**Background**
Assembly plants move parts on shelf trolleys that people now push between store and line. They need a driverless towing cart: a small tape-guided tug on a tube frame that pulls one trolley round a fixed route. Plants rearrange their lines often and want to adapt the tug themselves.

**Goals**
- Tow a 300 kg trolley. It takes 350 N to start in a straight line and 60 N to keep rolling.
- Carry another 20 kg on top.
- Travel at 15 m/min or more with the full load.
- Take 90° bends of 1 m radius while towing.
- Run 6 h on a charge at an average of 220 W, from a 24 V supply.
- If the front touches an obstacle at full speed and full load, stop before the frame reaches it.
- A single failed contact in the stop circuit must not keep the drive powered.
- One person can free the drive for pushing, with 100 N or less by hand. The driven wheels then clear the floor by 10 mm.
- Fitters can move rails and accessories above the batteries with hand tools.

**Constraints**
- 300 tugs a year.
- Dry indoor floors with sills up to 10 mm high.
- At most 1,250 mm long, 660 mm wide and 130 kg.
- The route is a 50 mm wide magnetic floor tape, with short cross tapes at the stations.
- The trolley's drawbar ends in a flat eye: 10 mm thick, 44 mm wide, with a 17 mm hole, its middle 115 mm above the floor. The trolley's fixed casters stand 1,630 mm behind the eye. The drawbar must be free to swing 70° to each side.
- The emergency stop lies 700 to 1,100 mm above the floor.

# The design

**What the trolley asks of the tyres**

I assume a grip of 0.5 for urethane on a clean floor. A 350 N pull then needs 700 N on the driven wheels, and I aim for 800 N. With 150 mm wheels, each of two wheels gives 350 / 2 × 0.075 = 13 N m, or about 14 with the tug's own drag. The mass limit leaves little room for ballast, so weight must be placed with care.

**A drive that turns under the frame**

The simplest layout fixes two driven wheels to the frame and lets all four casters swivel. With the drawbar at 20°, 350 N pulls the tail sideways with 120 N, 545 mm behind the axle. That is 65 N m. Wheels 264 mm apart would need 247 N each way to resist it, and each has only 200 N of grip. So the rear casters are rigid and hold the tail, and the drive turns on its own vertical axis, 475 mm ahead of them.

A steering motor would be a third drive for work that the wheels can do. At full pull each motor has about 5 N m to spare. Grip allows less: at 14 N m a tyre uses 187 of its 200 N. Pulling 13 N more on one side and 13 N less on the other gives 13 × 0.264 = 3.4 N m of steering, against roughly 1 N m of friction in the swivel. An absolute sensor reads the angle. The swivel has ±90°, and a 1 m bend needs 28°.

Each wheel has a 100 W motor with a 75:1 gearhead: 0.32 × 75 × 0.81 = 19 N m rated, 30 peak. The motors are 155 mm long, so two in line would not fit between the wheels. One lies ahead of the axle and one behind, each with a 1:1 roller chain. The 20 mm axles run in pairs of 6004 bearings, so the gearheads carry no wheel load.

**Pressing the wheels down without lifting the nose**

The drive unit alone weighs about 170 N, which would pull only 85 N. Two springs add 314 N each. They press a channel beam on the swivel through a thrust bearing, while a sleeve turns and slides on a 25 mm hardened post. At the post's 22 mm spigot the pull gives 350 × 208 mm = 73 N m, or 70 MPa.

A 10 mm sill under the front casters raises the frame at the drive by 7.5 mm. The springs follow for 9 mm and still give about 570 N. A rocker of ±3° keeps both wheels loaded.

The springs also push the frame up. The batteries therefore stand directly above the drive. Six hours at 220 W is 1,320 Wh; two 12 V, 90 Ah lead batteries hold 2,160. Their 46 kg is useful here. I estimate that the front casters keep about 100 N at full pull; the 35 kg of two 70 Ah batteries would leave only 20. Stiffer springs would spend that margin and load the lever, so I leave them as they are.

**Freeing the wheels by hand**

Two eccentrics with 15 mm of throw lift the beam. At mid-stroke they carry about 833 N, so the shaft needs 833 × 0.015 = 12.5 N m, or 56 N at the knob. With friction I expect 73 N. Meanwhile the lever's return spring pulls inward with up to 51 N, so the hand gives √(73² + 51²) = 89 N. The eccentrics end 10° past centre, so the springs hold them up. The lever lies under the left rail and is pulled out 60 mm before it swings, which keeps it inside the tug's width and the hand clear of the frame. A one-way damper slows the way down.

**The hitch and the tail**

The pin stands 70 mm behind the rear axle. The rear wheels then take 545 / 475 = 1.15 times the side force; at the frame's end it would be 1.29. They carry about 310 N at full pull and hold some 155 N sideways, which is enough up to a drawbar angle of 20°. Beyond that the controller limits the pull: 225 N at 30°, 150 at 45° and 100 at 75°. These loads belong to a tug of about 123 kg. At 111 kg the rear wheels would keep only 1,089 − 800 − 100 = 189 N, enough up to 13°, so the limits must be worked out again from weighed wheel loads. A 16 mm drop pin passes through a plate above the eye and a folded jaw below it.

**Sixty-six millimetres to stop in**

The bumper leads the frame by 93 mm in the middle and 66 at the corners. A blow at a bar's tip acts 289 mm off centre. Plain guides 85 mm long would lock at a friction of about 0.15, so the two 16 mm rods run in linear ball bearings. Springs of 9 N each hold the bumper out. A ramp on each rod opens a switch after 3 mm.

The drivers are set to 16 m/min at most. Relay and brakes take 50 ms, or 13.3 mm. I take 446 kg in all, with 126 for the tug to be safe. That is 15.9 J. Grip in a dip, trolley drag and bumper springs give about 463 N, so it slides 34.3 mm. The total is 3 + 13.3 + 34.3 = 51 mm. The gearing would allow 18.8 m/min, but a stop from there takes 66 mm and leaves nothing for a slicker floor.

**Pipes, clamps and plates**

A welded frame would be stiffer, but fitters could not move its rails. I use 28 × 1 mm steel pipe, sawn, powder-coated and held by pressed clamps of 2 mm S355 with M6 bolts. One deck rail carrying all 200 N at mid-span sees 200 × 550 / 4 / 553 mm³ = 50 MPa.

Each tug has 56 T-joint halves, 16,800 a year, so their blanks are stamped. Corner halves, at 1,800 a year of each kind, start as laser blanks. The four lower corners are moulded ASA sockets, bonded. Brackets, chassis, covers and boxes are laser-cut and folded, which needs no tooling of their own. Swivel parts are turned. The decks are routed plywood.

**Signals, stops and leads**

Seven Hall sensors, 20 mm apart, look down on the tape 155 mm ahead of the axle and turn with the drive. Housing, covers and screws round them are non-magnetic. A second sensor reads the cross tapes, and an infrared sensor slows and stops the tug before contact.

The stop button and bumper switches feed a two-channel safety relay. It opens two contactors in series and drops the brakes. Motor and guide leads cross the swivel in a 350 mm loop; a quarter turn takes 320. The leads to the control box end in keyed plugs under it, and only the two identical bumper leads can change places.

**Building and servicing it**

The lower frame is bonded first, then brackets, casters, hitch and bumper go on. The drive unit is built on the bench with its springs caged, so nobody fits it against 630 N. It goes up under the rails on six screws. It comes out the same way once the batteries and their tray, which cover four of the screws, are off. Deck, batteries, upper frame and the wired control box follow.

**Check against the brief**

- Starting pull, 350 N: motors met, 14 of 19 N m. With the tug's own drag the tyres must give 2 × 187 = 374 N. Grip is 400 N on a level floor; to be tested. In a 9 mm dip it is 370, so a full start there is missed: can the buyer keep the stopping places level? A slick floor will spin the wheels.
- Payload, 20 kg: met.
- Speed: met on the straight, 16 m/min as the drivers are set. Bends may need less than 15: will the buyer accept that?
- Bends: the drawbar reaches about 65° of its 75°, and the limited pull still exceeds 60 N; to be tested. A full trolley that has stopped in a bend may not restart. Will the buyer accept a push by hand there, of up to 350 − 100 = 250 N?
- Six hours: met by the sum, with 61% of the nominal charge. Lead batteries give less than that over six hours, I assume by 15%, and less again with age. Worn to 80%, these still give 2,160 × 0.8 × 0.85 = 1,469 Wh for the 1,320 needed; to be tested. Two of 70 Ah would give 1,142.
- Stop on contact: 51 mm against 66 at the corners; to be tested. Grip and drag may fall from 463 to 320 N before that margin is used up. Missed for overhanging obstacles: the bumper ends 191 mm above the floor, and higher up the frame touches first. A higher bumper or a sensor for them must be added; the model has neither.
- Single failed contact: met for the button, the bumper switches and the contactors. One output of the safety relay feeds both contactor coils, so the relay is of a type with two contacts in series in each output: if one sticks, the other still opens.
- Freeing the drive: clearance met, 19 mm level and 11 under the lower wheel with the rocker tilted. The 89 N at the knob is to be tested.
- Hand tools: met for the upper rails, the push handle and what hangs on them, which are clamped or screwed. The handle sits in T joints, since bonded elbows would fix it for good; their hold under a hard push is to be tested.
- Sills: missed for square edges. The drive wheels stay loaded, 7.5 of 9 mm. Climbing a square 10 mm edge from rest takes a grip of 0.58; to be tested. At my 0.5 it fails, and larger wheels don't cure it, since starting the trolley takes 374 of the 400 N of grip, drag included: can the buyer ramp such edges at 1 in 80? One trolley axle carries 1,470 N and then takes 18 of the 26 N left; a restart on the ramp is to be tested. Without ramps, the tug can't be released for those floors.
- Size: met, 1,112 × 596 mm driving straight. In a 1 m bend the outer front caster swings out, which makes the width about 620.
- Mass: not shown yet, 111 to 126 kg by estimate against 130; to be weighed before release. The 90 Ah batteries take 11 kg more than two of 70 Ah would.
- Tape, eye and drawbar swing: met; the swing is 75°.
- Emergency stop: met, 948 mm high.

Two more weaknesses remain. Nothing senses a lost trolley, and in an emergency stop in a bend the tail can slip. A switch at the hitch must stop the tug if the eye is gone. The eye swings 75° to each side and floats 19 mm above the jaw, so the switch's kind and place have to be worked out, with a lead and a plug of its own; the model doesn't have it. The controller slows down for bends, perhaps below 15 m/min; how far is to be tested.

design.py (build123d, millimetres) builds the pieces and their assembly, and ends with product, the parts list, where each made piece names the folder of its shop programs. Its other words: bodies: what moves as one, the first standing still; joins: how the copies of a body hold; joints: a tree, each at 0 in the pose drawn; after: joints that move first; holds_by: the pair that keeps a setting, or hand, or load; stops: copies that meet at the end of a range; couples: gears, screws, belts and cables; followers: pushed along until they touch; rolls: how it runs on the floor; springs: their two ends; cables: drawn only; order: each copy with the way it comes from, and how far; show: about six seconds of the product at work; along: threaded on before the wire is fixed; carries: the load of its use; yearly: how many are made in a year; spec: the ratings, loads, sizes and flows of such a product; drives: what moves each axis; tools: tool points with their payload. Part 1 of 5:

FILE: design.py
"""Tube-frame towing AGV: a tape-guided 24 V tug on a clamped pipe frame, with the shelf trolley that it pulls.

x runs across the tug (+x is its left), y rearward from the front posts, z up. It drives toward -y.
"""

import math
from contextlib import contextmanager
from functools import cache

from build123d import *


YEARLY = 300
SIDES = (-1, 1)

PIPE_D, PIPE_WALL = 28, 1
PIPE_R = PIPE_D / 2
PIPE_PAST = 14  # a pipe's end stands this far past the centre of its last joint
PILOT_D = 3.3  # for ST4.2 tapping screws
CLEAR = {3: 3.4, 4: 4.5, 5: 5.5, 6: 6.6, 8: 9}  # clearance holes
TUBE_HOLE = {6: 9, 8: 11}  # a bolt through a pipe runs in a spacer tube, so that it can't crush it
PITCH = {3: 0.5, 4: 0.7, 5: 0.8, 6: 1, 8: 1.25}
CLINCH_HOLE = {4: 5.4, 5: 6.4, 6: 8.7}
STANDOFF_HOLE = {3: 4.2, 4: 7.1}
SUNK_D = {5: 11.2, 6: 13.4}  # countersinks for ISO 10642 heads
CROSS_PIN, HEAVY_PIN, HEAVY_PIN_L = 4, 6, 24  # ISO 8752 spring pins

# Pressed clamp joints
JOINT_T, JOINT_GAP, HOOK_W = 2, 1, 22
WAIST, WAIST_BLEND, WAIST_CORNER, WAIST_DRAFT = 8, 8, 3, 3
WAIST_FROM, WAIST_TO, BOLT_X = 16, 27, 21
SOCKET_FROM, SOCKET_TO = 37, 62
INNER_BEND = 6.5
LUG_REACH, LUG_HALF, LUG_BEND, JOG = 40, 1, 3, 10
LUG_FACE = LUG_HALF + JOINT_T
SADDLE_W, SADDLE_HOLE, SADDLE_EAR, SADDLE_GAP = 20, 27, 35, 0.8

# Moulded sockets
CUP_STOP, CUP_R, CUP_HUB, CUP_PLAY, CUP_DRAFT = 18, 17, 17.6, 0.15, 0.55
CUP_CORE, CUP_SIDE_CORE = 13.4, 13
CORNER_UP, CORNER_SIDE = 75, 62

# Frame
HALF_W, LENGTH = 275, 930
LOW, UP = 215, 565
RAIL_X, STUB_Y = 125, 378
CROSS_Y = (417, 744)
RACK_Y, RACK_Z = 120, (661, 808)
REAR_Z, REAR_LOW_Z = (660, 770), 345
HANDLE_BEND_Z, HANDLE_ANGLE, HANDLE_R, HANDLE_RUN = 783, 45, 56, 48
BRACE_FOOT_Y, BRACE_HEAD_Z = 478, 522
STAY_FOOT_Y, STAY_HEAD_Z = 350, 688
DECK_T, DECK_GAP = 9, JOINT_T
LOW_DECK, UP_DECK = LOW + PIPE_R + DECK_GAP, UP + PIPE_R + DECK_GAP
LOW_DECK_X, LOW_DECK_INSET, DECK_SCREW_X, DECK_SCREW_Y = 262, 8, 170, 795
UNDER = LOW - PIPE_R  # underside of the lower rails
SIGN_W, SIGN_H, SIGN_T, SIGN_SCREW_X = 254, 178, 2, 104

# Casters, their brackets and the hitch
WHEEL_D, CASTER_W, CASTER_TRAIL, CASTER_PLATE_T = 150, 38, 42, 4
AXLE_Z = WHEEL_D / 2
CASTER_HOLES = (60, 80)
CASTER_X, FRONT_CASTER_Y, REAR_CASTER_Y = HALF_W - CASTER_HOLES[0] / 2, 115, 790
BRACKET_T = 5
BRACKET_Z = UNDER - BRACKET_T
FRONT_BRACKET_X, FRONT_BRACKET_Y, FRONT_SADDLE_Y = (88, 292), (64, 212), 80
REAR_PLATE_X, REAR_PLATE_Y, REAR_BOLT_Y = 298, (732, 860), (755, 835)
HITCH_Y, HITCH_Z, HITCH_D, HITCH_W, HITCH_YAW, HITCH_SWING = 860, 115, 16, 76, 4.5, 75  # low and close to the rear axle
JAW_DROP, JAW_STEP_Y, JAW_SCREW = 105, 815, (20, 785)
HITCH_PIN_Z, COTTER_D, COTTER_HOLE, COTTER_Z, COTTER_EYE = (71, 256), 4, 4.5, BRACKET_Z - 2.2, (-12, 44)
TETHER_AT, REAR_WINDOW, REAR_WINDOW_X = (-80, 846), (56, 76), (77, 172)

# Bumper
BUMPER_Y, BUMPER_Z, BUMPER_X, BUMPER_STROKE = -95, (43, 177), 132, 90
BAR_STRAIGHT, BAR_R, BAR_SWEEP, BAR_TIP = 160, 100, 14, 108
SLIDE_Y, SLIDE, SLIDE_HOLES, SLIDE_SHOULDER = 85, (50, 85, 38.5), (36, 60), 32.5  # linear ball bearing block SC16LUU
ARM_Y, ARM_SEAT, ARM_BORE = (BUMPER_Y + SOCKET_FROM, SLIDE_Y - BUMPER_STROKE), -39, 23
BUMPER_ROD, ROD_SPIGOT, ROD_END, ROD_TIP, ROD_RAMP = 16, 14, 197, 7, 8
BUFFER_Y, BUFFER_D, BUFFER_T, BUFFER_PLATE_T = SLIDE_Y + SLIDE[1], 34, 12, 3
STOP_PIN_Y = BUFFER_Y + BUFFER_T + BUFFER_PLATE_T + HEAVY_PIN / 2
KEEPER_PIN, KEEPER_PIN_L, KEEPER_X, KEEPER_GAP = 3, 30, 12, 1  # ISO 8752 spring pins behind the buffer plate, one on each side of the rod
KEEPERS = [(BUMPER_X + s * KEEPER_X, BUFFER_Y + BUFFER_T + BUFFER_PLATE_T + KEEPER_GAP + KEEPER_PIN / 2) for s in SIDES]
BUMPER_SPRING = dict(wire=1.2, outer=20, active_coils=17, free_length=173, fitted_length=SLIDE_Y - ARM_SEAT)  # 9 to 26 N
SWITCH_X, SWITCH_Y, SWITCH_SCREW_X, SWITCH_FOOT = (154, 192), ROD_END + 0.5, (171, 186), BRACKET_Z - SLIDE_SHOULDER
SWITCH_TRAVEL, SWITCH_PUSH, SWITCH_ROLLER = 6, 4, 10  # it opens at 1.8 and is forced open at 3.2; the rod leaves it 2 of overtravel
EYE_CLAMP_X, EYE_SCREW_X, EYE_Z, EYE_BACK, EYE_WINDOW = (10, 71), (-10, 40), 165, 60, (141, 151)

# Lift and swivel, from the swivel axis
DRIVE_Y, LIFT, DROOP, SWIVEL, ROCK = 315, 21, 9.5, 90, 3
MOUNT_Z, MOUNT_T, MOUNT_WEB, MOUNT_X, MOUNT_Y, MOUNT_TAB = 234, 5, 105, 140, 106, 30
MOUNT_BOLT_Y = [s * (MOUNT_Y - MOUNT_TAB / 2) for s in SIDES]
POST_D, POST_SPIGOT, POST_FOOT = 25, 22, 35
FLANGE_D, FLANGE_T, FLANGE_HUB, FLANGE_H, FLANGE_PCD = 64, 8, 38, 26, 51
SLEEVE_D, SLEEVE_Z, SLEEVE_FLAT, NECK_D, NECK_TOP = 60, (47, 131), 28, 40, 157
BUSH_D, BUSH_L, SEAL_D, SEAL_T = 28, 25, 32, 4  # ISO 3547 lined bushes; sealing rings 25 x 32 x 4
BUSH_LIP, PRESS, RUN, SLIP, END_PLAY = 3, 0.04, 0.05, 0.02, 0.3
BUSH_PRESS = 0.07  # a bush's bore is turned larger by as much, since it closes in the seat
THRUST_H = 13  # ISO 104 thrust ball bearing 51108, 40 x 60 x 13
BEAM_Z, BEAM_T, BEAM_X, BEAM_Y, BEAM_TOP = SLEEVE_Z[1] + THRUST_H, 3, 41, 97, MOUNT_Z - LIFT  # its play between the hangers takes up the scatter of its bends
LIFT_WASHER_Z, LIFT_WASHER_T, CLIP_T = BEAM_Z + BEAM_T + 0.5, 2, 1.75
MAGNET_D, MAGNET_T, READER, READER_Y, READER_SCREW = 54, 5, (32, 16, 13), 29, (11, 38)  # steering angle sensor
SPRING_Y, SHIM_T, SEAT_T, SEAT_H, SEAT_SPIGOT, SEAT_BORE, SEAT_STOP = 74, 1, 2, 45, 24, 19, 33
SPRING_GUIDE, SHIM, SEAT_SLOT = 34, (35, 45), 6
ROD_D, ROD_PLAY, CAGE_TRAVEL, CAGE_SCREW, WASHER_T = 12, 0.2, DROOP - 0.5, 30, 1.6
ROD_L = MOUNT_Z - BEAM_Z - BEAM_T - SEAT_STOP + CAGE_TRAVEL
LOAD_SPRING = dict(wire=3.8, outer=44, active_coils=10, free_length=180, fitted_length=MOUNT_Z - BEAM_Z - BEAM_T - SEAT_T - SHIM_T)  # 314 N at 3.3 N/mm
STOP_R, STOP_HEAD = 43, 13
STOP_ANGLE = SWIVEL + 2 * math.degrees(math.asin(STOP_HEAD / 2 / STOP_R))
SHAFT_Y, SHAFT_Z, SHAFT_HEX, HEX_BORE, SHAFT_X, SHAFT_GROOVE = -20, 189, 10, 10.1, (-172, 266), (8, -168)
CAM_D, CAM_T, CAM_X, CAM_L, THROW, PAST_CENTRE = 47, 8, 34, 26, 15, 10
CAM_CENTRE = (SHAFT_Y + THROW * math.sin(math.radians(PAST_CENTRE)), SHAFT_Z - THROW * math.cos(math.radians(PAST_CENTRE)))
LEVER_RANGE = (0, 180)  # from pointing back, over the top, to pointing forward
LEVER_PULL = 60  # it lies under the left rail, and is pulled out so far that the knob passes the frame by 25 mm or more (ISO 13854)
RETURN_FOOT, RETURN_FLANGE, RETURN_SLEEVE = -CAM_X - CAM_L - SHIM_T, (19, 2), (11.8, 14.8)
RETURN_END = SHAFT_GROOVE[1] + 1 + RETURN_FLANGE[1]
LEVER_SPRING = dict(wire=1.4, outer=18, active_coils=21, free_length=170, fitted_length=RETURN_FOOT - RETURN_END)  # 27 to 51 N
JOURNAL_D, BLOCK_BORE, BLOCK_T = 16, 18, 15  # ISO 3547 wrapped bush
JOURNAL_GROOVE, JOURNAL_CLIP_T = (15.2, CAM_T + BLOCK_T + 2 * END_PLAY), 1  # DIN 471 groove for a 16 mm shaft
HANGER_BLOCK, BLOCK_FOOT, BLOCK_SCREW, BLOCK_X = 100, 174, 35, CAM_X + CAM_T + END_PLAY
SIDE_BLOCK, SIDE_BLOCK_T, SIDE_FOOT, SIDE_SCREWS, SIDE_STEP = (-63, 50), 60, 171, (-53, -25), (-14, 40)
DOG_D, DOG_T, DOG_HUB, PEG_D, PEG_L, PEG_R, DAMPER_STAND = 52, 6, 24, 8, 24, 22, 7
DAMPER_D, DAMPER_T, DAMPER_FLANGE, DAMPER_HOLE = 70, 11.3, 1.6, 41
HUB_D, HUB_L, HUB_X, HUB_PIN, HUB_HANDLE = 22, 38, HALF_W + PIPE_R - SIDE_STEP[1], 8, 26
LEVER_D, LEVER_L, LEVER_DIP, KNOB_THREAD = 14, 210, 10, 14
LIFT_SWITCH_X, LIFT_SWITCH_Y = BEAM_X + 7, (37, 55)

# Drive chassis
CHASSIS_T, CHASSIS_X, CHASSIS_Y, CHASSIS_Z = 3, 88, 145, (27, 129)
ROCKER_Z, ROCKER_D, ROCKER_SEAT, ROCKER_HOLE = 88, 10, 14, 64.4
WEB_T, WEB_Y, WEB_FOOT = 6, SLEEVE_FLAT + BUSH_LIP + 0.4, 55
CHAIN_PITCH, TEETH, ROLLER_D, TOOTH_W, CHAIN_W, CHAIN_X = 9.525, 18, 6.35, 5.3, 13.5, 102.5  # ISO 606 chain 06B-1
PITCH_R = CHAIN_PITCH / 2 / math.sin(math.pi / TEETH)
MOTOR_Y, MOTOR_SQUARE, MOTOR_PCD, MOTOR_SHAFT, MOTOR_BOSS, TENSION = 10 * CHAIN_PITCH, 90, 104, 18, 36, 3
CABLE_SLOT, SLOT_SIZE, MOTOR_OUTLET, GROMMET_HOLE = (58, MOTOR_Y), (50, 30), 38, 12  # the motors' plugs pass the slots
BEARING_D, BEARING_W, AXLE_D, KEY_W = 42, 12, 20, 6  # bearing 6004; DIN 6885 key 6 x 6
HOUSING_D, HOUSING_X, HOUSING_FLANGE, HOUSING_PCD, HOUSING_ANGLE = 52, (42, 94), 84, 68, 20
BEARING_X, HOUSING_BORE = (45, 77), BEARING_D - 0.02  # N7
SPROCKET_X, AXLE_END, KEY_X = (95, 114), 135, (98, 130)
AXLE_SEATS = ((AXLE_D + 0.01, BEARING_X[0], BEARING_X[1] + BEARING_W), (AXLE_D - SLIP, BEARING_X[1] + BEARING_W, AXLE_END))  # k5 under the bearings
TRACK_X, TYRE_W, TYRE_T, HUB_RIM, HUB_END, END_WASHER_T, LOCK_WASHER_T = 132, 36, 8, 8, 136, 4, 2
COVER_T, COVER_X, COVER_Y, COVER_R, COVER_WING, COVER_SCREW = 2, 120, 170, 35, 82, (30, 136)
GUARD_T, GUARD_X, GUARD_Y, GUARD_FOOT, GUARD_SCREWS = 1, 112, (-48, 143), 29, ((74, -20), (74, 80))
HEAD_W, HEAD_D, HEAD_H, HEAD_FLOOR, HEAD_SCREW_X, HEAD_SCREW_Z, LID_T = 166, 25, 25, 7, 78, 7, COVER_T
GUIDE_BOARD, GUIDE_BOARD_HOLE, BOARD_T, HALL_PITCH, GUIDE_SOCKET = (140, 19), 50, 1.6, 20, (-30, 0)

# Marker sensor leg
LEG_T, LEG_Y, LEG_BOLT_Y, LEG_FOOT, MARKER = 5, (288, 360), (304, 344), 42, (-252, 324)

# Batteries
TRAY_T, TRAY_X, TRAY_Y, TRAY_H, TRAY_SCREW_Y = 1.5, 200, (88, 508), 38, (100, 496)
TRAY_SLOTS, TRAY_SLOT_W, TRAY_SLOT_Z = ((-125, 25), (0, 100), (125, 25)), 6, 12  # x and length
TRAY_Z = LOW_DECK + DECK_T
BATTERY, BATTERY_INSET, TERMINAL, TERMINAL_H = (306, 173, 202), 1.5, (128, 35), 20  # JIS D 5301 case D31
POSTS, POST_TAPER = {"plus": 19.5, "minus": 17.9}, 1 / 9  # JIS D 5301 taper posts, at their feet
CLAMP_D, CLAMP_Z, CLAMP_EAR, CLAMP_BOLT, CLAMP_BARREL = 28, (2, 15), (30, 7), 22, (8, 30)
TRAY_MID, BATTERY_Z = sum(TRAY_Y) / 2, TRAY_Z + TRAY_T
BATTERY_Y = (TRAY_MID - BATTERY[1] / 2, TRAY_MID + BATTERY[1] / 2)
HOLD_X, HOLD_T, HOLD_ROD, HOLD_NUT_H, CHOCK_T, WEDGE_T = 165, 2, 220, 4, 3, 2.5
BREAKER_Y, BREAKER_SCREW, BREAKER_SCREW_Z = 228, 17, 262
PLUG_AT = (-228, 440)
PLUG_SCREWS = [(PLUG_AT[0] + s * 9.5, PLUG_AT[1] + 20) for s in SIDES]  # the two holes of a 50 A plug; the battery's half pulls off
DECK_CABLE_HOLE, MAST_CABLE_HOLE, BOX_WINDOW = (-70, 625), (232, 168), ((-198, 30), (772, 845))  # all pass the plugs

# Cable clips: bore, and the middle of the loop
CLIP_FOOT, CLIP_REACH = 1.5, 8
LOOP_CLIP, SENSOR_CLIP, CHASSIS_CLIP_Y = 17, 9, 116
EYE_RUN_X, SWITCH_RUN_X = -78, 200
DECK_CLIPS = [(LOOP_CLIP, 0, DRIVE_Y + 270), *[(SENSOR_CLIP, EYE_RUN_X, y) for y in (190, 440)], *[(SENSOR_CLIP, s * SWITCH_RUN_X, y) for s in SIDES for y in (300, 470)]]

# Control box
BOX_T, BOX_W, BOX_H, BOX_D, BOX_BACK, BOX_Z = 1.2, 496, 246, 148, 865, 743
LID_GAP, LID_D, LID_SCREW_Z, LID_SCREW_IN = 0.3, 22, 80, 11
FITTING_Y, BUTTON_X, BUTTON_D = 790, (-168, -90), 22
BIG, SMALL, SOCKET_IN = (20, 23, 26, 50), (16, 12, 15, 38), 14  # circular connectors: mounting thread, coupling thread, plug's diameter and length
KEY_RIB, INSERT_L = (1.5, 1.2), 6
CODINGS = {  # no plug enters a socket of another kind. A coding is drawn as a second key at an angle of its own
    "Battery": (BIG, "2 poles 30 A", 60),
    "Signal": (BIG, "6 poles 5 A", 90),
    "Stop": (BIG, "9 poles 5 A", 120),
    "Right motor": (BIG, "12 poles 15 A, coding 1", 150),
    "Left motor": (BIG, "12 poles 15 A, coding 2", 180),
    "Sounder": (SMALL, "T-coded, 4 poles 12 A", 40),
    "Marker": (SMALL, "A-coded, 4 poles 4 A", 60),
    "Lift": (SMALL, "D-coded, 4 poles 4 A", 80),
    "Obstacle": (SMALL, "A-coded, 8 poles 2 A", 100),
    "Bumper": (SMALL, "B-coded, 5 poles 4 A", 120),  # the two channels are alike, so their plugs may change places
    "Radio": (SMALL, "A-coded, 12 poles 1.5 A", 140),
    "Tower": (SMALL, "L-coded, 5 poles 16 A", 160),
    "Steering": (SMALL, "A-coded, 17 poles 1.5 A", 180),
}
SENSOR_LEADS = ("sounder", "marker", "lift", "obstacle", "right bumper", "left bumper", "radio", "tower", "steering")
OUTLETS = {  # keyed sockets under the box: kind, size and place
    **{name: (kind, BIG, x, FITTING_Y) for name, kind, x in (("battery", "Battery", -155), ("guide", "Signal", -115), ("stop", "Stop", -75), ("right", "Right motor", -30), ("left", "Left motor", 10))},
    **{name: (name.split()[-1].title(), SMALL, -183 + 24 * k, FITTING_Y + 40) for k, name in enumerate(SENSOR_LEADS)},
}
HANGER_T, HANGER_X, HANGER_WEB, HANGER_SCREW_X, HANGER_SCREW_Z, HANGER_H = 5, 190, 168, 150, 81, 200
HANGER_Z = sum(REAR_Z) / 2
PANEL_T, PANEL, PANEL_HOLES, PANEL_STAND = 1.5, (450, 200), (420, 170), 12
BOARD, BOARD_HOLES, BOARD_AT, BOARD_STAND = (160, 100), (75, 90), (-110, 25), 10
SOCKETS = {  # on the controller board
    **{name: (x, -35) for name, x in {"supply": -67, "guide": -52, "marker": -36, "lift": -23, "obstacle": -9, "radio": 6, "tower": 20, "sounder": 33, "right brake": 47, "left brake": 60}.items()},
    **{name: (x, 35) for name, x in dict(key=-67, start=-54, pause=-41, steering=-27, right=14, left=38, relay=62).items()},
}
DRIVER_AT, DRIVER_HOLE, RELAY_AT, RELAY_HOLE, RELAY_H = ((25, 15), (110, 15)), 60, (180, 15), 56, 91
CONTACTOR_AT, CONTACTOR_HOLE, TERMINALS_AT, TERMINALS_HOLE = ((55, -76), (147, -76)), 38, (-110, -60), 55
FUSE_AT, DRIVE_FUSE_AT, FUSE_HOLE = (-190, -58), ((-39, -66), (-21, -66)), 20

# Stop button, signal tower, sounder and radio
MAST_T, MAST_Z, MAST_SADDLE_X = 6, RACK_Z[1] + PIPE_R, (142, 165)
MAST_TOP = MAST_Z + MAST_T
STOP_AT, STOP_BOX, STOP_SCREWS, STOP_CABLE = (180, 135), (100, 70, 88), ((-38, 28), (8, 26)), (36, 22)
TOWER_AT, TOWER_D, POLE_D, POLE_THREAD, POLE_FOOT, TOWER_BASE, TIER = (278, 182), 40, 18, 16, 735, (980, 1062), 46
SOUNDER_Z, RADIO_X = 385, -10

# The towed trolley
TROLLEY_X, TROLLEY_Y, TROLLEY_LOW, TROLLEY_STEP, TROLLEY_LEVELS = 310, (450, 1750), 200, 265, 6
TROLLEY_WHEEL, TROLLEY_CASTER_X, TROLLEY_CASTER_Y = 125, 270, (590, 1630)
DRAWBAR_W, DRAWBAR_T, DRAWBAR_RISE = 44, 10, (70, 420)
TROLLEY_GUARD = (42, 480)  # pale sleeves on the front rails

FOOT = (Align.CENTER, Align.CENTER, Align.MIN)
CUT = Mode.SUBTRACT
X, Y, Z = Vector(1, 0, 0), Vector(0, 1, 0), Vector(0, 0, 1)


# ---------------------------------------------------------------- features used by many pieces


def block(x, y, z, mode=Mode.ADD):
    """A box between two values on each axis."""
    with Locations((sum(x) / 2, sum(y) / 2, sum(z) / 2)):
        Box(abs(x[1] - x[0]), abs(y[1] - y[0]), abs(z[1] - z[0]), mode=mode)


def round_bar(d, z0, z1, mode=Mode.ADD):
    """A cylinder on the z axis."""
    with Locations((0, 0, z0)):
        Cylinder(d / 2, z1 - z0, align=FOOT, mode=mode)


def pegs(d, starts, way, length, mode=Mode.ADD):
    """Cylinders from each start along one way."""
    with Locations(*[Plane(origin=start, z_dir=way) for start in starts]):
        Cylinder(d / 2, length, align=FOOT, mode=mode)


def holes(d, starts, way, depth):
    """Holes from each start along one way."""
    pegs(d, starts, way, depth, CUT)


def sunk_holes(d, starts, way, depth):
    """Clearance holes for countersunk screws, from each start along one way."""
    holes(CLEAR[d], starts, way, depth)
    with Locations(*[Plane(origin=start, z_dir=way) for start in starts]):
        Cone(SUNK_D[d] / 2, CLEAR[d] / 2, (SUNK_D[d] - CLEAR[d]) / 2, align=FOOT, mode=CUT)


def hexagon(across_flats, z0, z1, mode=Mode.ADD):
    with BuildSketch(Plane.XY.offset(z0)) as s:
        RegularPolygon(across_flats / 2, 6, major_radius=False)
    extrude(s.sketch, z1 - z0, mode=mode)


def rims(part, *pairs):
    """The round edges about z with these (diameter, z)."""
    return [e for e in part.edges().filter_by(GeomType.CIRCLE) for d, z in pairs if abs(e.radius - d / 2) < 1e-3 and (e.arc_center - Z * z).length < 1e-3]


def polar(r, angle):
    return Vector(r * math.cos(math.radians(angle)), r * math.sin(math.radians(angle)))


def outline(points, radius, plane=Plane.XY):
    """A polygon with all corners rounded."""
    with BuildSketch(plane) as s:
        Polygon(*points, align=None)
        fillet(s.vertices(), radius)
    return s.sketch


def strip(points, t, radii, plane):
    """The section of bent sheet: one face runs through the points, the metal lies to its left, and each corner has an inside radius."""
    points = [Vector(p) for p in points]
    ways = [(b - a).normalized() for a, b in zip(points, points[1:])]
    lefts = [Z.cross(w) for w in ways]
    mitres = [lefts[0], *[(a + b) / (1 + a.dot(b)) for a, b in zip(lefts, lefts[1:])], lefts[-1]]
    other = [p + m * t for p, m in zip(points, mitres)]
    radii = radii if isinstance(radii, tuple) else (radii,) * (len(points) - 2)
    with BuildSketch(plane) as s:
        Polygon(*[(p.X, p.Y) for p in points + other[::-1]], align=None)
        for k, r in enumerate(radii, 1):
            inside, outside = (other[k], points[k]) if ways[k - 1].cross(ways[k]).Z > 0 else (points[k], other[k])
            fillet(s.vertices().sort_by_distance(outside)[0], r + t)
            fillet(s.vertices().sort_by_distance(inside)[0], r)
    return s.sketch


def pan(w, h, depth, t):
    """A sheet with four sides folded up along z at a radius of one thickness; the sides meet corner to corner."""
    with BuildPart() as p:
        for plane, across, along in ((Plane.XZ, w, h), (Plane.YZ, h, w)):
            section = strip([(-across / 2, depth), (-across / 2, 0), (across / 2, 0), (across / 2, depth)], t, t, plane)
            extrude(section, along / 2 - 2 * t, both=True)
        for s in SIDES:
            block((s * w / 2, s * (w / 2 - t)), (t + 0.2 - h / 2, h / 2 - t - 0.2), (2 * t, depth))
            block((t + 0.2 - w / 2, w / 2 - t - 0.2), (s * h / 2, s * (h / 2 - t)), (2 * t, depth))
    return p.part


def pipe(length, through=(), pilots=()):
    """Frame pipe along z, with cross holes (z, diameter) along x and pilot holes in its +x wall."""
    with BuildPart() as p:
        with BuildSketch():
            Circle(PIPE_R)
            Circle(PIPE_R - PIPE_WALL, mode=CUT)
        extrude(amount=length)
        for z, d in through:
            holes(d, [(PIPE_D, 0, z)], -X, 2 * PIPE_D)
        if pilots:
            holes(PILOT_D, [(PIPE_D, 0, z) for z in pilots], -X, PIPE_D)
    return p.part


def ring(bore, d, t):
    with BuildPart() as p:
        round_bar(d, 0, t)
        round_bar(bore, 0, t, CUT)
    return p.part


def flanged_bush(bore, d, length, flange):
    """A plain bush for a shaft and a seat of these sizes; its flange lies under z = 0."""
    bore, d = bore + BUSH_PRESS, d + BUSH_PRESS
    with BuildPart() as p:
        round_bar(flange, -BUSH_LIP, 0)
        round_bar(d, 0, length)
        round_bar(bore, -BUSH_LIP, length, CUT)
        chamfer(rims(p, (d, length), (bore, -BUSH_LIP), (flange, -BUSH_LIP)), 0.4)
    return p.part


# ---------------------------------------------------------------- pipes

CROSS_L = 2 * (HALF_W - SOCKET_FROM)
LONG_L = LENGTH - 2 * SOCKET_FROM
CASTER_BOLT_Y = [y + s * CASTER_HOLES[1] / 2 for y in (FRONT_CASTER_Y, REAR_CASTER_Y) for s in SIDES]
BLOCK_BOLT_Y = [DRIVE_Y + SHAFT_Y + y for y in SIDE_SCREWS]
BRACE_ENDS = (Vector(0, BRACE_FOOT_Y, LOW + LUG_REACH), Vector(0, LENGTH - LUG_REACH, BRACE_HEAD_Z))
STAY_ENDS = (Vector(0, STAY_FOOT_Y, UP + LUG_REACH), Vector(0, RACK_Y + LUG_REACH, STAY_HEAD_Z))
BRACE_L, STAY_L = (int((b - a).length) - 2 * (JOG + SOCKET_FROM) for a, b in (BRACE_ENDS, STAY_ENDS))
HANDLE_WAY = Vector(0, math.sin(math.radians(HANDLE_ANGLE)), math.cos(math.radians(HANDLE_ANGLE)))
HANDLE_AT = Vector(0, LENGTH + HANDLE_R * (1 - HANDLE_WAY.Z), HANDLE_BEND_Z + HANDLE_R * HANDLE_WAY.Y) + HANDLE_WAY * HANDLE_RUN


def make_right_rail():
    return pipe(LENGTH - 2 * CUP_STOP, [(y - CUP_STOP, TUBE_HOLE[8]) for y in CASTER_BOLT_Y] + [(y - CUP_STOP, TUBE_HOLE[6]) for y in LEG_BOLT_Y])


def make_left_rail():
    return pipe(LENGTH - 2 * CUP_STOP, [(y - CUP_STOP, TUBE_HOLE[8]) for y in CASTER_BOLT_Y] + [(y - CUP_STOP, TUBE_HOLE[6]) for y in BLOCK_BOLT_Y])


def make_end_rail():
    return pipe(2 * (HALF_W - CUP_STOP))


def make_long_rail():
    bolts = (*TRAY_SCREW_Y, *[DRIVE_Y + y for y in MOUNT_BOLT_Y], *REAR_BOLT_Y)
    return pipe(LONG_L, [(y - SOCKET_FROM, TUBE_HOLE[6]) for y in bolts], [DECK_SCREW_Y - SOCKET_FROM])


def make_stub_rail():
    return pipe(HALF_W - RAIL_X - 2 * SOCKET_FROM)


def make_front_post():
    return pipe(UP + PIPE_PAST - LOW - CUP_STOP)


def make_rear_post():
    """Its top leans back to carry the push handle."""
    with BuildPart() as p:
        with BuildLine(Plane.YZ) as path:
            rise = Line((0, 0), (0, HANDLE_BEND_Z - LOW - CUP_STOP))
            lean = JernArc(rise @ 1, rise % 1, HANDLE_R, -HANDLE_ANGLE)
            Line(lean @ 1, lean @ 1 + (lean % 1) * (HANDLE_RUN + PIPE_PAST))
        with BuildSketch():
            Circle(PIPE_R)
            Circle(PIPE_R - PIPE_WALL, mode=CUT)
        sweep(path=path.line)
    return p.part


def make_upper_rail():
    return pipe(LONG_L)


def make_cross_rail():
    return pipe(CROSS_L)


def make_deck_rail():
    return pipe(CROSS_L, pilots=[CROSS_L / 2 + s * DECK_SCREW_X for s in SIDES])


def make_sign_rail():
    return pipe(CROSS_L, pilots=[CROSS_L / 2 + s * SIGN_SCREW_X for s in SIDES])


def make_rack_post():
    return pipe(RACK_Z[1] + PIPE_PAST - UP - SOCKET_FROM)


def make_brace():
    return pipe(BRACE_L)


def make_rack_stay():
    return pipe(STAY_L)


def make_bumper_bar():
    """Straight in the middle; both ends sweep back."""
    with BuildPart() as p:
        with BuildLine() as path:
            Line((-BAR_STRAIGHT, 0), (BAR_STRAIGHT, 0))
            for s in SIDES:
                bend = JernArc((s * BAR_STRAIGHT, 0), (s, 0), BAR_R, s * BAR_SWEEP)
                Line(bend @ 1, bend @ 1 + (bend % 1) * BAR_TIP)
        start, way = bar_tip(-1)
        with BuildSketch(Plane(origin=start, z_dir=-way)):
            Circle(PIPE_R)
            Circle(PIPE_R - PIPE_WALL, mode=CUT)
        sweep(path=Wire(path.edges()))
    return p.part


def bar_tip(side):
    """Where a bumper bar ends, and the way it points there."""
    way = polar(1, BAR_SWEEP)
    tip = Vector(BAR_STRAIGHT + BAR_R * way.Y, BAR_R * (1 - way.X)) + way * BAR_TIP
    return Vector(side * tip.X, tip.Y), Vector(side * way.X, way.Y)


def make_bumper_upright():
    return pipe(BUMPER_Z[1] - BUMPER_Z[0] - 2 * SOCKET_FROM)


# ---------------------------------------------------------------- joints


def hook_line(lift, end):
    """All that lies under a joint's hook and waist, seen along the through pipe; lift is 0 inside the metal and its thickness outside."""
    r = PIPE_R + lift
    centre = Vector(math.sqrt((PIPE_R + WAIST_BLEND) ** 2 - (WAIST + WAIST_BLEND) ** 2), WAIST + WAIST_BLEND)
    touch = centre.normalized() * r
    with BuildSketch(Plane.XZ) as s:
        with BuildLine():
            ThreePointArc((-r, 0), (0, r), touch)
            RadiusArc(touch, (centre.X, WAIST + lift), lift - WAIST_BLEND)
            Polyline((centre.X, WAIST + lift), (end, WAIST + lift), (end, 0), (-r, 0))
        make_face()
    return s.sketch


def waist_arch(x, lift):
    """The flat-topped section at the bolt."""
    r, top = PIPE_R + lift, WAIST + lift
    y = r - top * math.tan(math.radians(WAIST_DRAFT))
    with BuildSketch(Plane.YZ.offset(x)) as s:
        with BuildLine():
            FilletPolyline((r, 0), (y, top), (-y, top), (-r, 0), radius=WAIST_CORNER + lift)
            Line((-r, 0), (r, 0))
        make_face()
    return s.sketch


def socket_arch(x, lift):
    """The half-round section on the branch pipe, in as many arcs as the waist has sides."""
    marks, r = (0, 15, 50, 130, 165, 180), PIPE_R + lift
    arcs = [Edge.make_circle(r, Plane.YZ.offset(x), a, b) for a, b in zip(marks, marks[1:])]
    return Face(Wire([*arcs, Edge.make_line((x, -r, 0), (x, r, 0))]))


@cache
def socket_form(lift, past=0):
    """All that lies under a joint's waist and socket."""
    with BuildPart() as p:
        extrude(waist_arch(WAIST_FROM, lift), WAIST_TO - WAIST_FROM, dir=X)
        loft([waist_arch(WAIST_TO, lift), socket_arch(SOCKET_FROM, lift)], ruled=True)
        extrude(socket_arch(SOCKET_FROM, lift), SOCKET_TO + past - SOCKET_FROM, dir=X)
    return p.part


@cache
def socket_shell():
    with BuildPart() as p:
        add(socket_form(JOINT_T))
        add(socket_form(0), mode=CUT)
        split(bisect_by=Plane.XY.offset(JOINT_GAP))
    return p.part


@cache
def make_tee_half():
    """Half of a T joint: the through pipe runs along y, the branch along x, the bolt along z."""
    with BuildPart() as p:
        extrude(hook_line(JOINT_T, WAIST_FROM), HOOK_W / 2, both=True)
        extrude(hook_line(0, WAIST_FROM), HOOK_W / 2, both=True, mode=CUT)
        split(bisect_by=Plane.XY.offset(JOINT_GAP))
        add(socket_shell())
        holes(CLEAR[6], [(BOLT_X, 0, 0)], Z, PIPE_D)
    return p.part


def make_corner_outer():
    """Outer half of a corner joint: the through pipe runs along y, and z points out of the corner."""
    with BuildPart() as p:
        add(make_tee_half(), rotation=(0, 45, 0))
        split(bisect_by=Plane.YZ)
        block((0, PIPE_R + 0.5), (HOOK_W / 2, PIPE_D), (-PIPE_D, 0), CUT)  # lets the through pipe in
        block((0, PIPE_R + 0.5), (-HOOK_W / 2, -PIPE_D), (-PIPE_D, 0), CUT)
        mirror(about=Plane.YZ)
    return p.part


INNER_LINE = [(WAIST_FROM, -WAIST), (WAIST, -WAIST), (WAIST, -WAIST_FROM)]


def make_corner_inner():
    """Inner half of a corner joint, in the outer half's coordinates."""
    with BuildPart() as leg:
        add(socket_shell(), rotation=(180, 0, 0))
        extrude(strip(INNER_LINE, JOINT_T, INNER_BEND - JOINT_T, Plane.XZ), HOOK_W / 2, both=True)
        holes(CLEAR[6], [(BOLT_X, 0, 0)], -Z, PIPE_D)
    with BuildPart() as p:
        add(leg.part, rotation=(0, 45, 0))
        split(bisect_by=Plane.YZ)
        mirror(about=Plane.YZ)
    return p.part


PIVOT_LINE = [(-HOOK_W / 2, LUG_FACE), (13, LUG_FACE), (20, WAIST), (JOG + WAIST_FROM, WAIST)]


def make_pivot_half():
    """Half of a brace's end: a socket whose eye steps in to lie on a lug clamp. One bolt draws the socket shut, and one the clamp."""
    with BuildPart() as p:
        extrude(strip(PIVOT_LINE, JOINT_T, LUG_BEND, Plane.XZ), HOOK_W / 2, both=True)
        fillet(p.edges().filter_by(Axis.Z).group_by(Axis.X)[0], HOOK_W / 2 - 1)
        with Locations((JOG, 0, 0)):
            add(socket_shell())
        holes(CLEAR[6], [(0, 0, 0), (JOG + BOLT_X, 0, 0)], Z, PIPE_D)
    return p.part


def make_lug_clamp():
    """A slit ring about y with two lugs along x; a bolt along z draws it shut, a little closer than the pipe."""
    t, r, inner = JOINT_T, PIPE_R - PRESS / 2, LUG_BEND + JOINT_T
    leave, way = polar(1, 45), polar(1, -45)
    run = (r * leave.Y - inner * (1 - leave.Y) - LUG_HALF) / leave.X
    centre = leave * (r + inner) + way * run
    end = LUG_REACH + HOOK_W / 2
    with BuildPart() as p:
        with BuildSketch(Plane.XZ):
            with BuildLine():
                for lift in (0, t):
                    start, stop = leave * (r + lift), (centre.X, LUG_HALF + lift)
                    Line(start, start + way * run)
                    RadiusArc(start + way * run, stop, lift - inner)
                    Line(stop, (end, LUG_HALF + lift))
                Line((end, LUG_HALF), (end, LUG_HALF + t))
                mirror(about=Plane.XZ)
                for lift in (0, t):
                    CenterArc((0, 0), r + lift, 45, 270)
            make_face()
        extrude(amount=HOOK_W / 2, both=True)
        fillet(p.edges().filter_by(Axis.Z).group_by(Axis.X)[-1], HOOK_W / 2 - 1)
        holes(CLEAR[6], [(LUG_REACH, 0, -PIPE_R)], Z, PIPE_D)
    return p.part


def make_saddle():
    """Holds a pipe that runs along y down on a plate at z = 0."""
    t, ear = JOINT_T, SADDLE_GAP
    with BuildPart() as p:
        with BuildSketch(Plane.XZ) as s:
            with BuildLine():
                for lift in (0, t):
                    CenterArc((0, PIPE_R), PIPE_R + lift, 0, 180)
                    for side in SIDES:
                        FilletPolyline((side * (PIPE_R + lift), PIPE_R), (side * (PIPE_R + lift), ear + lift), (side * SADDLE_EAR, ear + lift), radius=2 * t - lift)
                for side in SIDES:
                    Line((side * SADDLE_EAR, ear), (side * SADDLE_EAR, ear + t))
            make_face()
        extrude(amount=SADDLE_W / 2, both=True)
        fillet(p.edges().filter_by(Axis.Z).filter_by(lambda e: abs(e.center().X) > SADDLE_EAR - 1), 3)
        holes(CLEAR[5], [(side * SADDLE_HOLE, 0, 0) for side in SIDES], Z, PIPE_R)
    return p.part


def cup_core(way, length, main=False):
    """The room in one leg of a moulded socket: a drafted seat for the pipe, and a narrower bore behind its stop."""
    r, core = PIPE_R + CUP_PLAY, CUP_CORE if main else CUP_SIDE_CORE
    mouth = r + (length - CUP_STOP) * math.tan(math.radians(CUP_DRAFT))
    with BuildPart() as p:
        with BuildSketch(Plane(origin=(0, 0, 0), x_dir=way, z_dir=Vector(way.Y, way.Z, way.X))):
            with BuildLine():
                Polyline((0, core), (CUP_STOP, core + 0.2), (CUP_STOP, r), (length, mouth), (length, 0), (-core if main else 0, 0))
                RadiusArc((-core, 0), (0, core), core) if main else Line((0, 0), (0, core))
            make_face()
        revolve(axis=Axis((0, 0, 0), way))
    return p.part


@cache
def cup_skin(up, sides, side_length):
    """The outside of a moulded socket: a ball with one drafted leg along z and plain legs along the given ways."""
    with BuildPart() as p:
        Sphere(CUP_HUB, rotation=(0, 0, 225))
        Cone(CUP_R + 0.3, CUP_R + 0.3 - up * math.tan(math.radians(CUP_DRAFT)), up, align=FOOT, rotation=(0, 0, 225))
        for way in sides:
            pegs(2 * CUP_R, [(0, 0, 0)], way, side_length)
    return p.part


CORNER_LEGS = ((1, 0, 0), (0, 1, 0))


def make_corner_socket():
    """Ivory three-way corner of the lower frame."""
    with BuildPart() as p:
        add(cup_skin(CORNER_UP, CORNER_LEGS, CORNER_SIDE))
        add(cup_core(Z, CORNER_UP, True), mode=CUT)
        for way in (X, Y):
            add(cup_core(way, CORNER_SIDE), mode=CUT)
    return p.part


# ---------------------------------------------------------------- decks, brackets and hitch


def make_lower_deck():
    x, y0, y1, notch = LOW_DECK_X, LOW_DECK_INSET, LENGTH - LOW_DECK_INSET, 16
    with BuildPart() as p:
        with BuildSketch() as s:
            with Locations((0, LENGTH / 2)):
                Rectangle(2 * x, y1 - y0)
            chamfer(s.vertices(), notch)
            with Locations((0, DRIVE_Y)):  # window for the drive's mounting plate
                RectangleRounded(2 * MOUNT_WEB + 8, 2 * MOUNT_Y + 8, 8, mode=CUT)
            with Locations(DECK_CABLE_HOLE):
                Circle(30, mode=CUT)
        extrude(amount=DECK_T)
        bolts = (*TRAY_SCREW_Y, *[DRIVE_Y + y for y in MOUNT_BOLT_Y], *REAR_BOLT_Y)
        holes(12, [(s * RAIL_X, y, 0) for s in SIDES for y in bolts], Z, DECK_T)  # clear the bolts through the long rails
        holes(14, [(s * HOLD_X, TRAY_MID, 0) for s in SIDES], Z, DECK_T)  # clear the tray's clinch nuts
        holes(HEAVY_PIN_L + 4, [(0, HITCH_Y, 0)], Z, DECK_T)  # passes the hitch pin
        holes(CLEAR[4], [(s * RAIL_X, DECK_SCREW_Y, 0) for s in SIDES], Z, DECK_T)
        holes(CLEAR[3], PLUG_SCREWS, Z, DECK_T)
        holes(PILOT_D, [(x + d / 2 + CLIP_REACH, y) for d, x, y in DECK_CLIPS], Z, DECK_T)
    return p.part


def make_upper_deck():
    x = HALF_W + PIPE_R
    with BuildPart() as p:
        with BuildSketch() as s:
            with Locations((0, LENGTH / 2)):
                Rectangle(2 * x, LENGTH + PIPE_D)
            with Locations(*[(side * HALF_W, y) for side in SIDES for y in (RACK_Y, LENGTH)], (HALF_W, STAY_FOOT_Y)):
                Rectangle(40, 40, mode=CUT)
            fillet(s.vertices(), 5)
            with Locations(tuple(sum(ends) / 2 for ends in BOX_WINDOW)):
                RectangleRounded(*[b - a for a, b in BOX_WINDOW], 10, mode=CUT)
            with Locations(MAST_CABLE_HOLE):
                Circle(16, mode=CUT)
        extrude(amount=DECK_T)
        holes(CLEAR[4], [(side * DECK_SCREW_X, y, 0) for side in SIDES for y in CROSS_Y], Z, DECK_T)
    return p.part


SIGN_Z = RACK_Z[1] + PIPE_R + 1 - SIGN_H / 2


def make_sign_plate():
    with BuildPart() as p:
        with BuildSketch():
            RectangleRounded(SIGN_W, SIGN_H, 6)
            with Locations(*[(s * SIGN_SCREW_X, z - SIGN_Z) for s in SIDES for z in RACK_Z]):
                Circle(CLEAR[4] / 2, mode=CUT)
        extrude(amount=SIGN_T)
    return p.part


SLIDE_SCREWS = [(s * SLIDE_HOLES[0] / 2, (SLIDE[1] + k * SLIDE_HOLES[1]) / 2) for s in SIDES for k in SIDES]
CASTER_INNER_X = HALF_W - CASTER_HOLES[0]


def make_front_bracket():
    """Carries a front caster, a bumper bearing and a bumper switch; turned over, it serves the other side."""
    (x0, x1), (y0, y1) = FRONT_BRACKET_X, FRONT_BRACKET_Y
    with BuildPart() as p:
        extrude(outline([(x0, y0), (x1, y0), (x1, y1 - 42), (x1 - 76, y1 - 42), (x1 - 94, y1), (x0 + 74, y1), (x0 + 60, y1 - 18), (x0 + 26, y1 - 18), (x0, y1 - 42)], 5), BRACKET_T)
        holes(CLEAR[8], [(x, y, 0) for x in (CASTER_INNER_X, HALF_W) for y in CASTER_BOLT_Y[:2]], Z, BRACKET_T)
        holes(4, [(BUMPER_X + x, SLIDE_Y + y, 0) for x, y in SLIDE_SCREWS], Z, BRACKET_T)
        holes(5, [(RAIL_X + s * SADDLE_HOLE, FRONT_SADDLE_Y, 0) for s in SIDES], Z, BRACKET_T)
        holes(6, [(RAIL_X, TRAY_SCREW_Y[0], 0)], Z, BRACKET_T)
        holes(4, [(x, SWITCH_Y, 0) for x in SWITCH_SCREW_X], Z, BRACKET_T)  # jig-drilled with the bearing's holes, so the switch needs no setting
        holes(KEEPER_PIN, KEEPERS, Z, BRACKET_T)
    return p.part


def make_rear_plate():
    """Spans the frame under all four long pipes: it carries the rear casters, and its tongue is the top of the hitch. The drawbar swings as far as its cheeks."""
    t, x, (y0, y1) = BRACKET_T, REAR_PLATE_X, REAR_PLATE_Y
    cheek = [(y0, 2 * t), (y1 + 25, 2 * t), (y1 + 25, -62), (y1 + 55, -62), (y1 + 55, -12), (y1 + 75, -12), (y1 + 75, 30), (y0, 30)]
    with BuildPart() as p:
        extrude(strip([(-x, 2 * t + 1), (-x, 0), (x, 0), (x, 2 * t + 1)], t, t, Plane.XZ.offset(-y0)), y1 - y0, dir=Y)
        for s in SIDES:
            with BuildSketch(Plane.YZ.offset(s * (x - t / 2) - t / 2)) as side:
                Polygon(*cheek, align=None)
                fillet(side.vertices().filter_by(lambda v: (v.X, v.Y) != cheek[0]), 5)
            extrude(amount=t)
        pegs(HITCH_W, [(0, HITCH_Y, 0)], Z, t)
        with BuildSketch():  # lightening windows
            with Locations(*[(s * x, REAR_CASTER_Y) for s in SIDES for x in REAR_WINDOW_X]):
                RectangleRounded(*REAR_WINDOW, 15)
        extrude(amount=t, mode=CUT)
        holes(t, [TETHER_AT], Z, t)
        holes(HITCH_D + 0.5, [(0, HITCH_Y, 0)], Z, t)
        holes(CLEAR[8], [(s * x, y, 0) for s in SIDES for x in (CASTER_INNER_X, HALF_W) for y in CASTER_BOLT_Y[2:]], Z, t)
        holes(CLEAR[8], [(s * JAW_SCREW[0], JAW_SCREW[1], 0) for s in SIDES], Z, t)
        holes(CLEAR[6], [(s * RAIL_X, y, 0) for s in SIDES for y in REAR_BOLT_Y], Z, t)
    return p.part


def make_hitch_jaw():
    """Lower jaw of the hitch; z = 0 is the face that lies under the rear plate"""
    t = BRACKET_T
    line = [(JAW_SCREW[1] - 25, -t), (JAW_STEP_Y, -t), (JAW_STEP_Y, -t - JAW_DROP), (HITCH_Y + 26, -t - JAW_DROP)]
    with BuildPart() as p:
        extrude(strip(line, t, t, Plane.YZ), HITCH_W / 2, both=True)
        fillet(p.edges().filter_by(Axis.Z).group_by(Axis.Y)[-1], 26)
        holes(HITCH_D + 0.5, [(0, HITCH_Y, -JAW_DROP)], -Z, t)
        holes(CLEAR[8], [(s * JAW_SCREW[0], JAW_SCREW[1], 0) for s in SIDES], -Z, t)
    return p.part


def knob_thread(z):
    """The M8 end of a rod from z upward, with its relief."""
    round_bar(8, z, z + KNOB_THREAD)
    with Locations((0, 0, z)):
        add(ring(6, 10, 3), mode=CUT)


def make_hitch_pin():
    """Drop pin, lifted by a knob above the lower deck. A cross pin rests on the rear plate, and a spring cotter under the plate locks it"""
    z0, z1 = HITCH_PIN_Z
    with BuildPart() as p:
        round_bar(HITCH_D, z0, z1)
        knob_thread(z1)
        chamfer(rims(p, (HITCH_D, z0)), 3)
        chamfer(rims(p, (8, z1 + KNOB_THREAD)), 1)
        holes(HEAVY_PIN, [(HITCH_D, 0, UNDER + HEAVY_PIN / 2)], -X, 2 * HITCH_D)
        holes(COTTER_HOLE, [(0, HITCH_D, COTTER_Z)], -Y, 2 * HITCH_D)
    return p.part


def make_marker_leg():
    """Hangs under the right rail and holds the marker sensor near the floor."""
    t, x = LEG_T, -HALF_W - 18
    with BuildPart() as p:
        line = [(-HALF_W + 18, UNDER), (x, UNDER), (x, LEG_FOOT), (MARKER[0] + 20, LEG_FOOT)]
        extrude(strip(line, t, t, Plane.XZ.offset(-LEG_Y[0])), LEG_Y[1] - LEG_Y[0], dir=Y)
        chamfer(p.edges().filter_by(Axis.Z).group_by(Axis.X)[-1], 18)
        holes(CLEAR[6], [(-HALF_W, y, UNDER) for y in LEG_BOLT_Y], -Z, t)
        holes(18.5, [(*MARKER, LEG_FOOT)], Z, t)
        holes(9, [(x, MARKER[1], 152)], X, t)
    return p.part


# ---------------------------------------------------------------- bumper


def make_bumper_arm():
    """Sleeve in the corner joint, along z, which is the tug's y. It houses the spring, and butts on the bearing block at the end of the stroke."""
    z0, z1 = ARM_Y
    with BuildPart() as p:
        round_bar(PIPE_D, z0, z1)
        round_bar(ROD_SPIGOT, z0, ARM_SEAT, CUT)
        round_bar(ARM_BORE, ARM_SEAT, z1, CUT)
        chamfer(rims(p, (PIPE_D, z0), (PIPE_D, z1), (ROD_SPIGOT, ARM_SEAT), (ARM_BORE, z1)), 0.5)
    return p.part


def make_bumper_rod():
    """Along z, which is the tug's y. The ramp on its end forces the switch open; a pin along x lands on the buffer and is its front stop"""
    start, ramp = ARM_Y[0] + 1, ROD_END - ROD_RAMP
    with BuildPart() as p:
        round_bar(ROD_SPIGOT + PRESS, start, ARM_SEAT)
        round_bar(BUMPER_ROD, ARM_SEAT, ramp)
        with Locations((0, 0, ramp)):
            Cone(BUMPER_ROD / 2, ROD_TIP / 2, ROD_RAMP, align=FOOT)
        chamfer(rims(p, (ROD_SPIGOT + PRESS, start)), 1)
        holes(HEAVY_PIN, [(BUMPER_ROD, 0, STOP_PIN_Y)], -X, 2 * BUMPER_ROD)
    return p.part


def make_buffer_plate():
    """Spreads the stop pin's blow over the buffer ring. While the rod runs back, two keeper pins hold it square at the bearing, so that it can't bite on the rod"""
    with BuildPart() as p:
        with BuildSketch():
            Circle(BUFFER_D / 2)
            Circle(BUMPER_ROD / 2 + 0.25, mode=CUT)
        extrude(amount=BUFFER_PLATE_T)
    return p.part


def make_bumper_spring():
    return ring(BUMPER_SPRING["outer"] - 2 * BUMPER_SPRING["wire"], BUMPER_SPRING["outer"], BUMPER_SPRING["fitted_length"])

def make_eye_bracket():
    """Hangs the obstacle sensor from two lug clamps on the front rail."""
    t, top = JOINT_T, LOW - LUG_FACE
    with BuildPart() as p:
        line = [(EYE_BACK + t, EYE_Z - 18), (EYE_BACK + t, top), (LUG_REACH - 12, top)]
        extrude(strip(line, t, t, Plane.YZ.offset(EYE_SCREW_X[0] - 10)), EYE_CLAMP_X[1] - EYE_SCREW_X[0] + 22, dir=X)
        holes(CLEAR[6], [(x, LUG_REACH, top) for x in EYE_CLAMP_X], -Z, t)
        holes(CLEAR[4], [(x, EYE_BACK, EYE_Z) for x in EYE_SCREW_X], Y, t)
        holes(SMALL[2] + 1, [(sum(EYE_SCREW_X) / 2, EYE_BACK, EYE_Z)], Y, t)
    return p.part


# ---------------------------------------------------------------- lift and swivel; the origin is on the swivel axis, at the floor

FLANGE_SCREWS = [polar(FLANGE_PCD / 2, 45 + 90 * k) for k in range(4)]
BLOCK_SCREWS = [Vector(s * (BLOCK_X + BLOCK_T / 2), SHAFT_Y + k * BLOCK_SCREW) for s in SIDES for k in SIDES]
ROD_SCREWS = [Y * s * SPRING_Y for s in SIDES]
READER_SCREWS = [Vector(s * READER_SCREW[0], READER_SCREW[1]) for s in SIDES]
MOUNT_TOP = Z * (MOUNT_Z + MOUNT_T)


def make_mount_plate():
    """Hat section that carries the whole drive unit. The springs press its four tabs up against the long rails"""
    t, x, web, tab = MOUNT_T, MOUNT_X, MOUNT_WEB - MOUNT_T, UNDER - MOUNT_T
    with BuildPart() as p:
        extrude(strip([(-x, tab), (-web, tab), (-web, MOUNT_Z), (web, MOUNT_Z), (web, tab), (x, tab)], t, t, Plane.XZ), MOUNT_Y, both=True)
        block((-x, x), (MOUNT_TAB - MOUNT_Y, MOUNT_Y - MOUNT_TAB), (tab, tab + 2 * t + 2), CUT)  # clears the stub rails' joints
        fillet(p.edges().filter_by(Axis.Z).filter_by(lambda e: abs(e.center().X) > x - 1), 5)
        round_bar(POST_SPIGOT + 0.4, MOUNT_Z, MOUNT_TOP.Z, CUT)
        sunk_holes(6, [v + MOUNT_TOP for v in FLANGE_SCREWS + ROD_SCREWS + BLOCK_SCREWS], -Z, t)
        holes(6, [(s * RAIL_X, y, tab) for s in SIDES for y in MOUNT_BOLT_Y], Z, t)
        holes(3, [(LIFT_SWITCH_X, y, MOUNT_Z) for y in LIFT_SWITCH_Y], Z, t)
    return p.part


def make_post_flange():
    with BuildPart() as p:
        round_bar(FLANGE_HUB, 0, FLANGE_H)
        round_bar(FLANGE_D, FLANGE_H - FLANGE_T, FLANGE_H)
        round_bar(POST_SPIGOT, 0, FLANGE_H, CUT)
        chamfer(rims(p, (FLANGE_HUB, 0), (POST_SPIGOT, 0), (FLANGE_D, FLANGE_H - FLANGE_T), (FLANGE_D, FLANGE_H)), 0.8)
        holes(6, FLANGE_SCREWS, Z, FLANGE_H)
    return p.part


def make_swivel_post():
    shoulder = MOUNT_Z - FLANGE_H - POST_FOOT
    top = shoulder + FLANGE_H + MOUNT_T - 1
    with BuildPart() as p:
        round_bar(POST_D - RUN, 0, shoulder)
        round_bar(POST_SPIGOT + PRESS, shoulder, top)
        chamfer(rims(p, (POST_D - RUN, 0), (POST_SPIGOT + PRESS, top)), 1)
    return p.part


def make_swivel_sleeve():
    """Turns and slides on the post in two PTFE-lined bushes, and carries the rocker pins. It is packed with lithium grease between its two seals"""
    z0, z1 = SLEEVE_Z
    groove = LIFT_WASHER_Z + LIFT_WASHER_T
    with BuildPart() as p:
        round_bar(SLEEVE_D, z0, z1)
        round_bar(NECK_D, z1, NECK_TOP)
        round_bar(BUSH_D, z0, NECK_TOP, CUT)
        round_bar(SEAL_D, z0, z0 + SEAL_T, CUT)
        round_bar(SEAL_D, NECK_TOP - SEAL_T, NECK_TOP, CUT)
        chamfer(rims(p, (NECK_D, NECK_TOP), (SLEEVE_D, z0)), 0.8)
        chamfer(rims(p, (SEAL_D, z0), (SEAL_D, NECK_TOP), (BUSH_D, z0 + SEAL_T), (BUSH_D, NECK_TOP - SEAL_T)), 0.5)
        with Locations((0, 0, groove)):  # DIN 471 groove for a 40 mm shaft
            add(ring(37.5, NECK_D + 2, CLIP_T + 0.1), mode=CUT)
        for s in SIDES:
            block((-SLEEVE_D, SLEEVE_D), (s * SLEEVE_FLAT, s * SLEEVE_D), (z0, z1), CUT)
        holes(8, [(0, SLEEVE_D, ROCKER_Z)], -Y, 2 * SLEEVE_D)
    return p.part


def make_rocker_bush():
    return flanged_bush(ROCKER_D, ROCKER_SEAT, WEB_T, 20)


def make_lift_washer():
    with BuildPart() as p:
        round_bar(56, 0, LIFT_WASHER_T)
        round_bar(NECK_D + 0.3, 0, LIFT_WASHER_T, CUT)
    return p.part
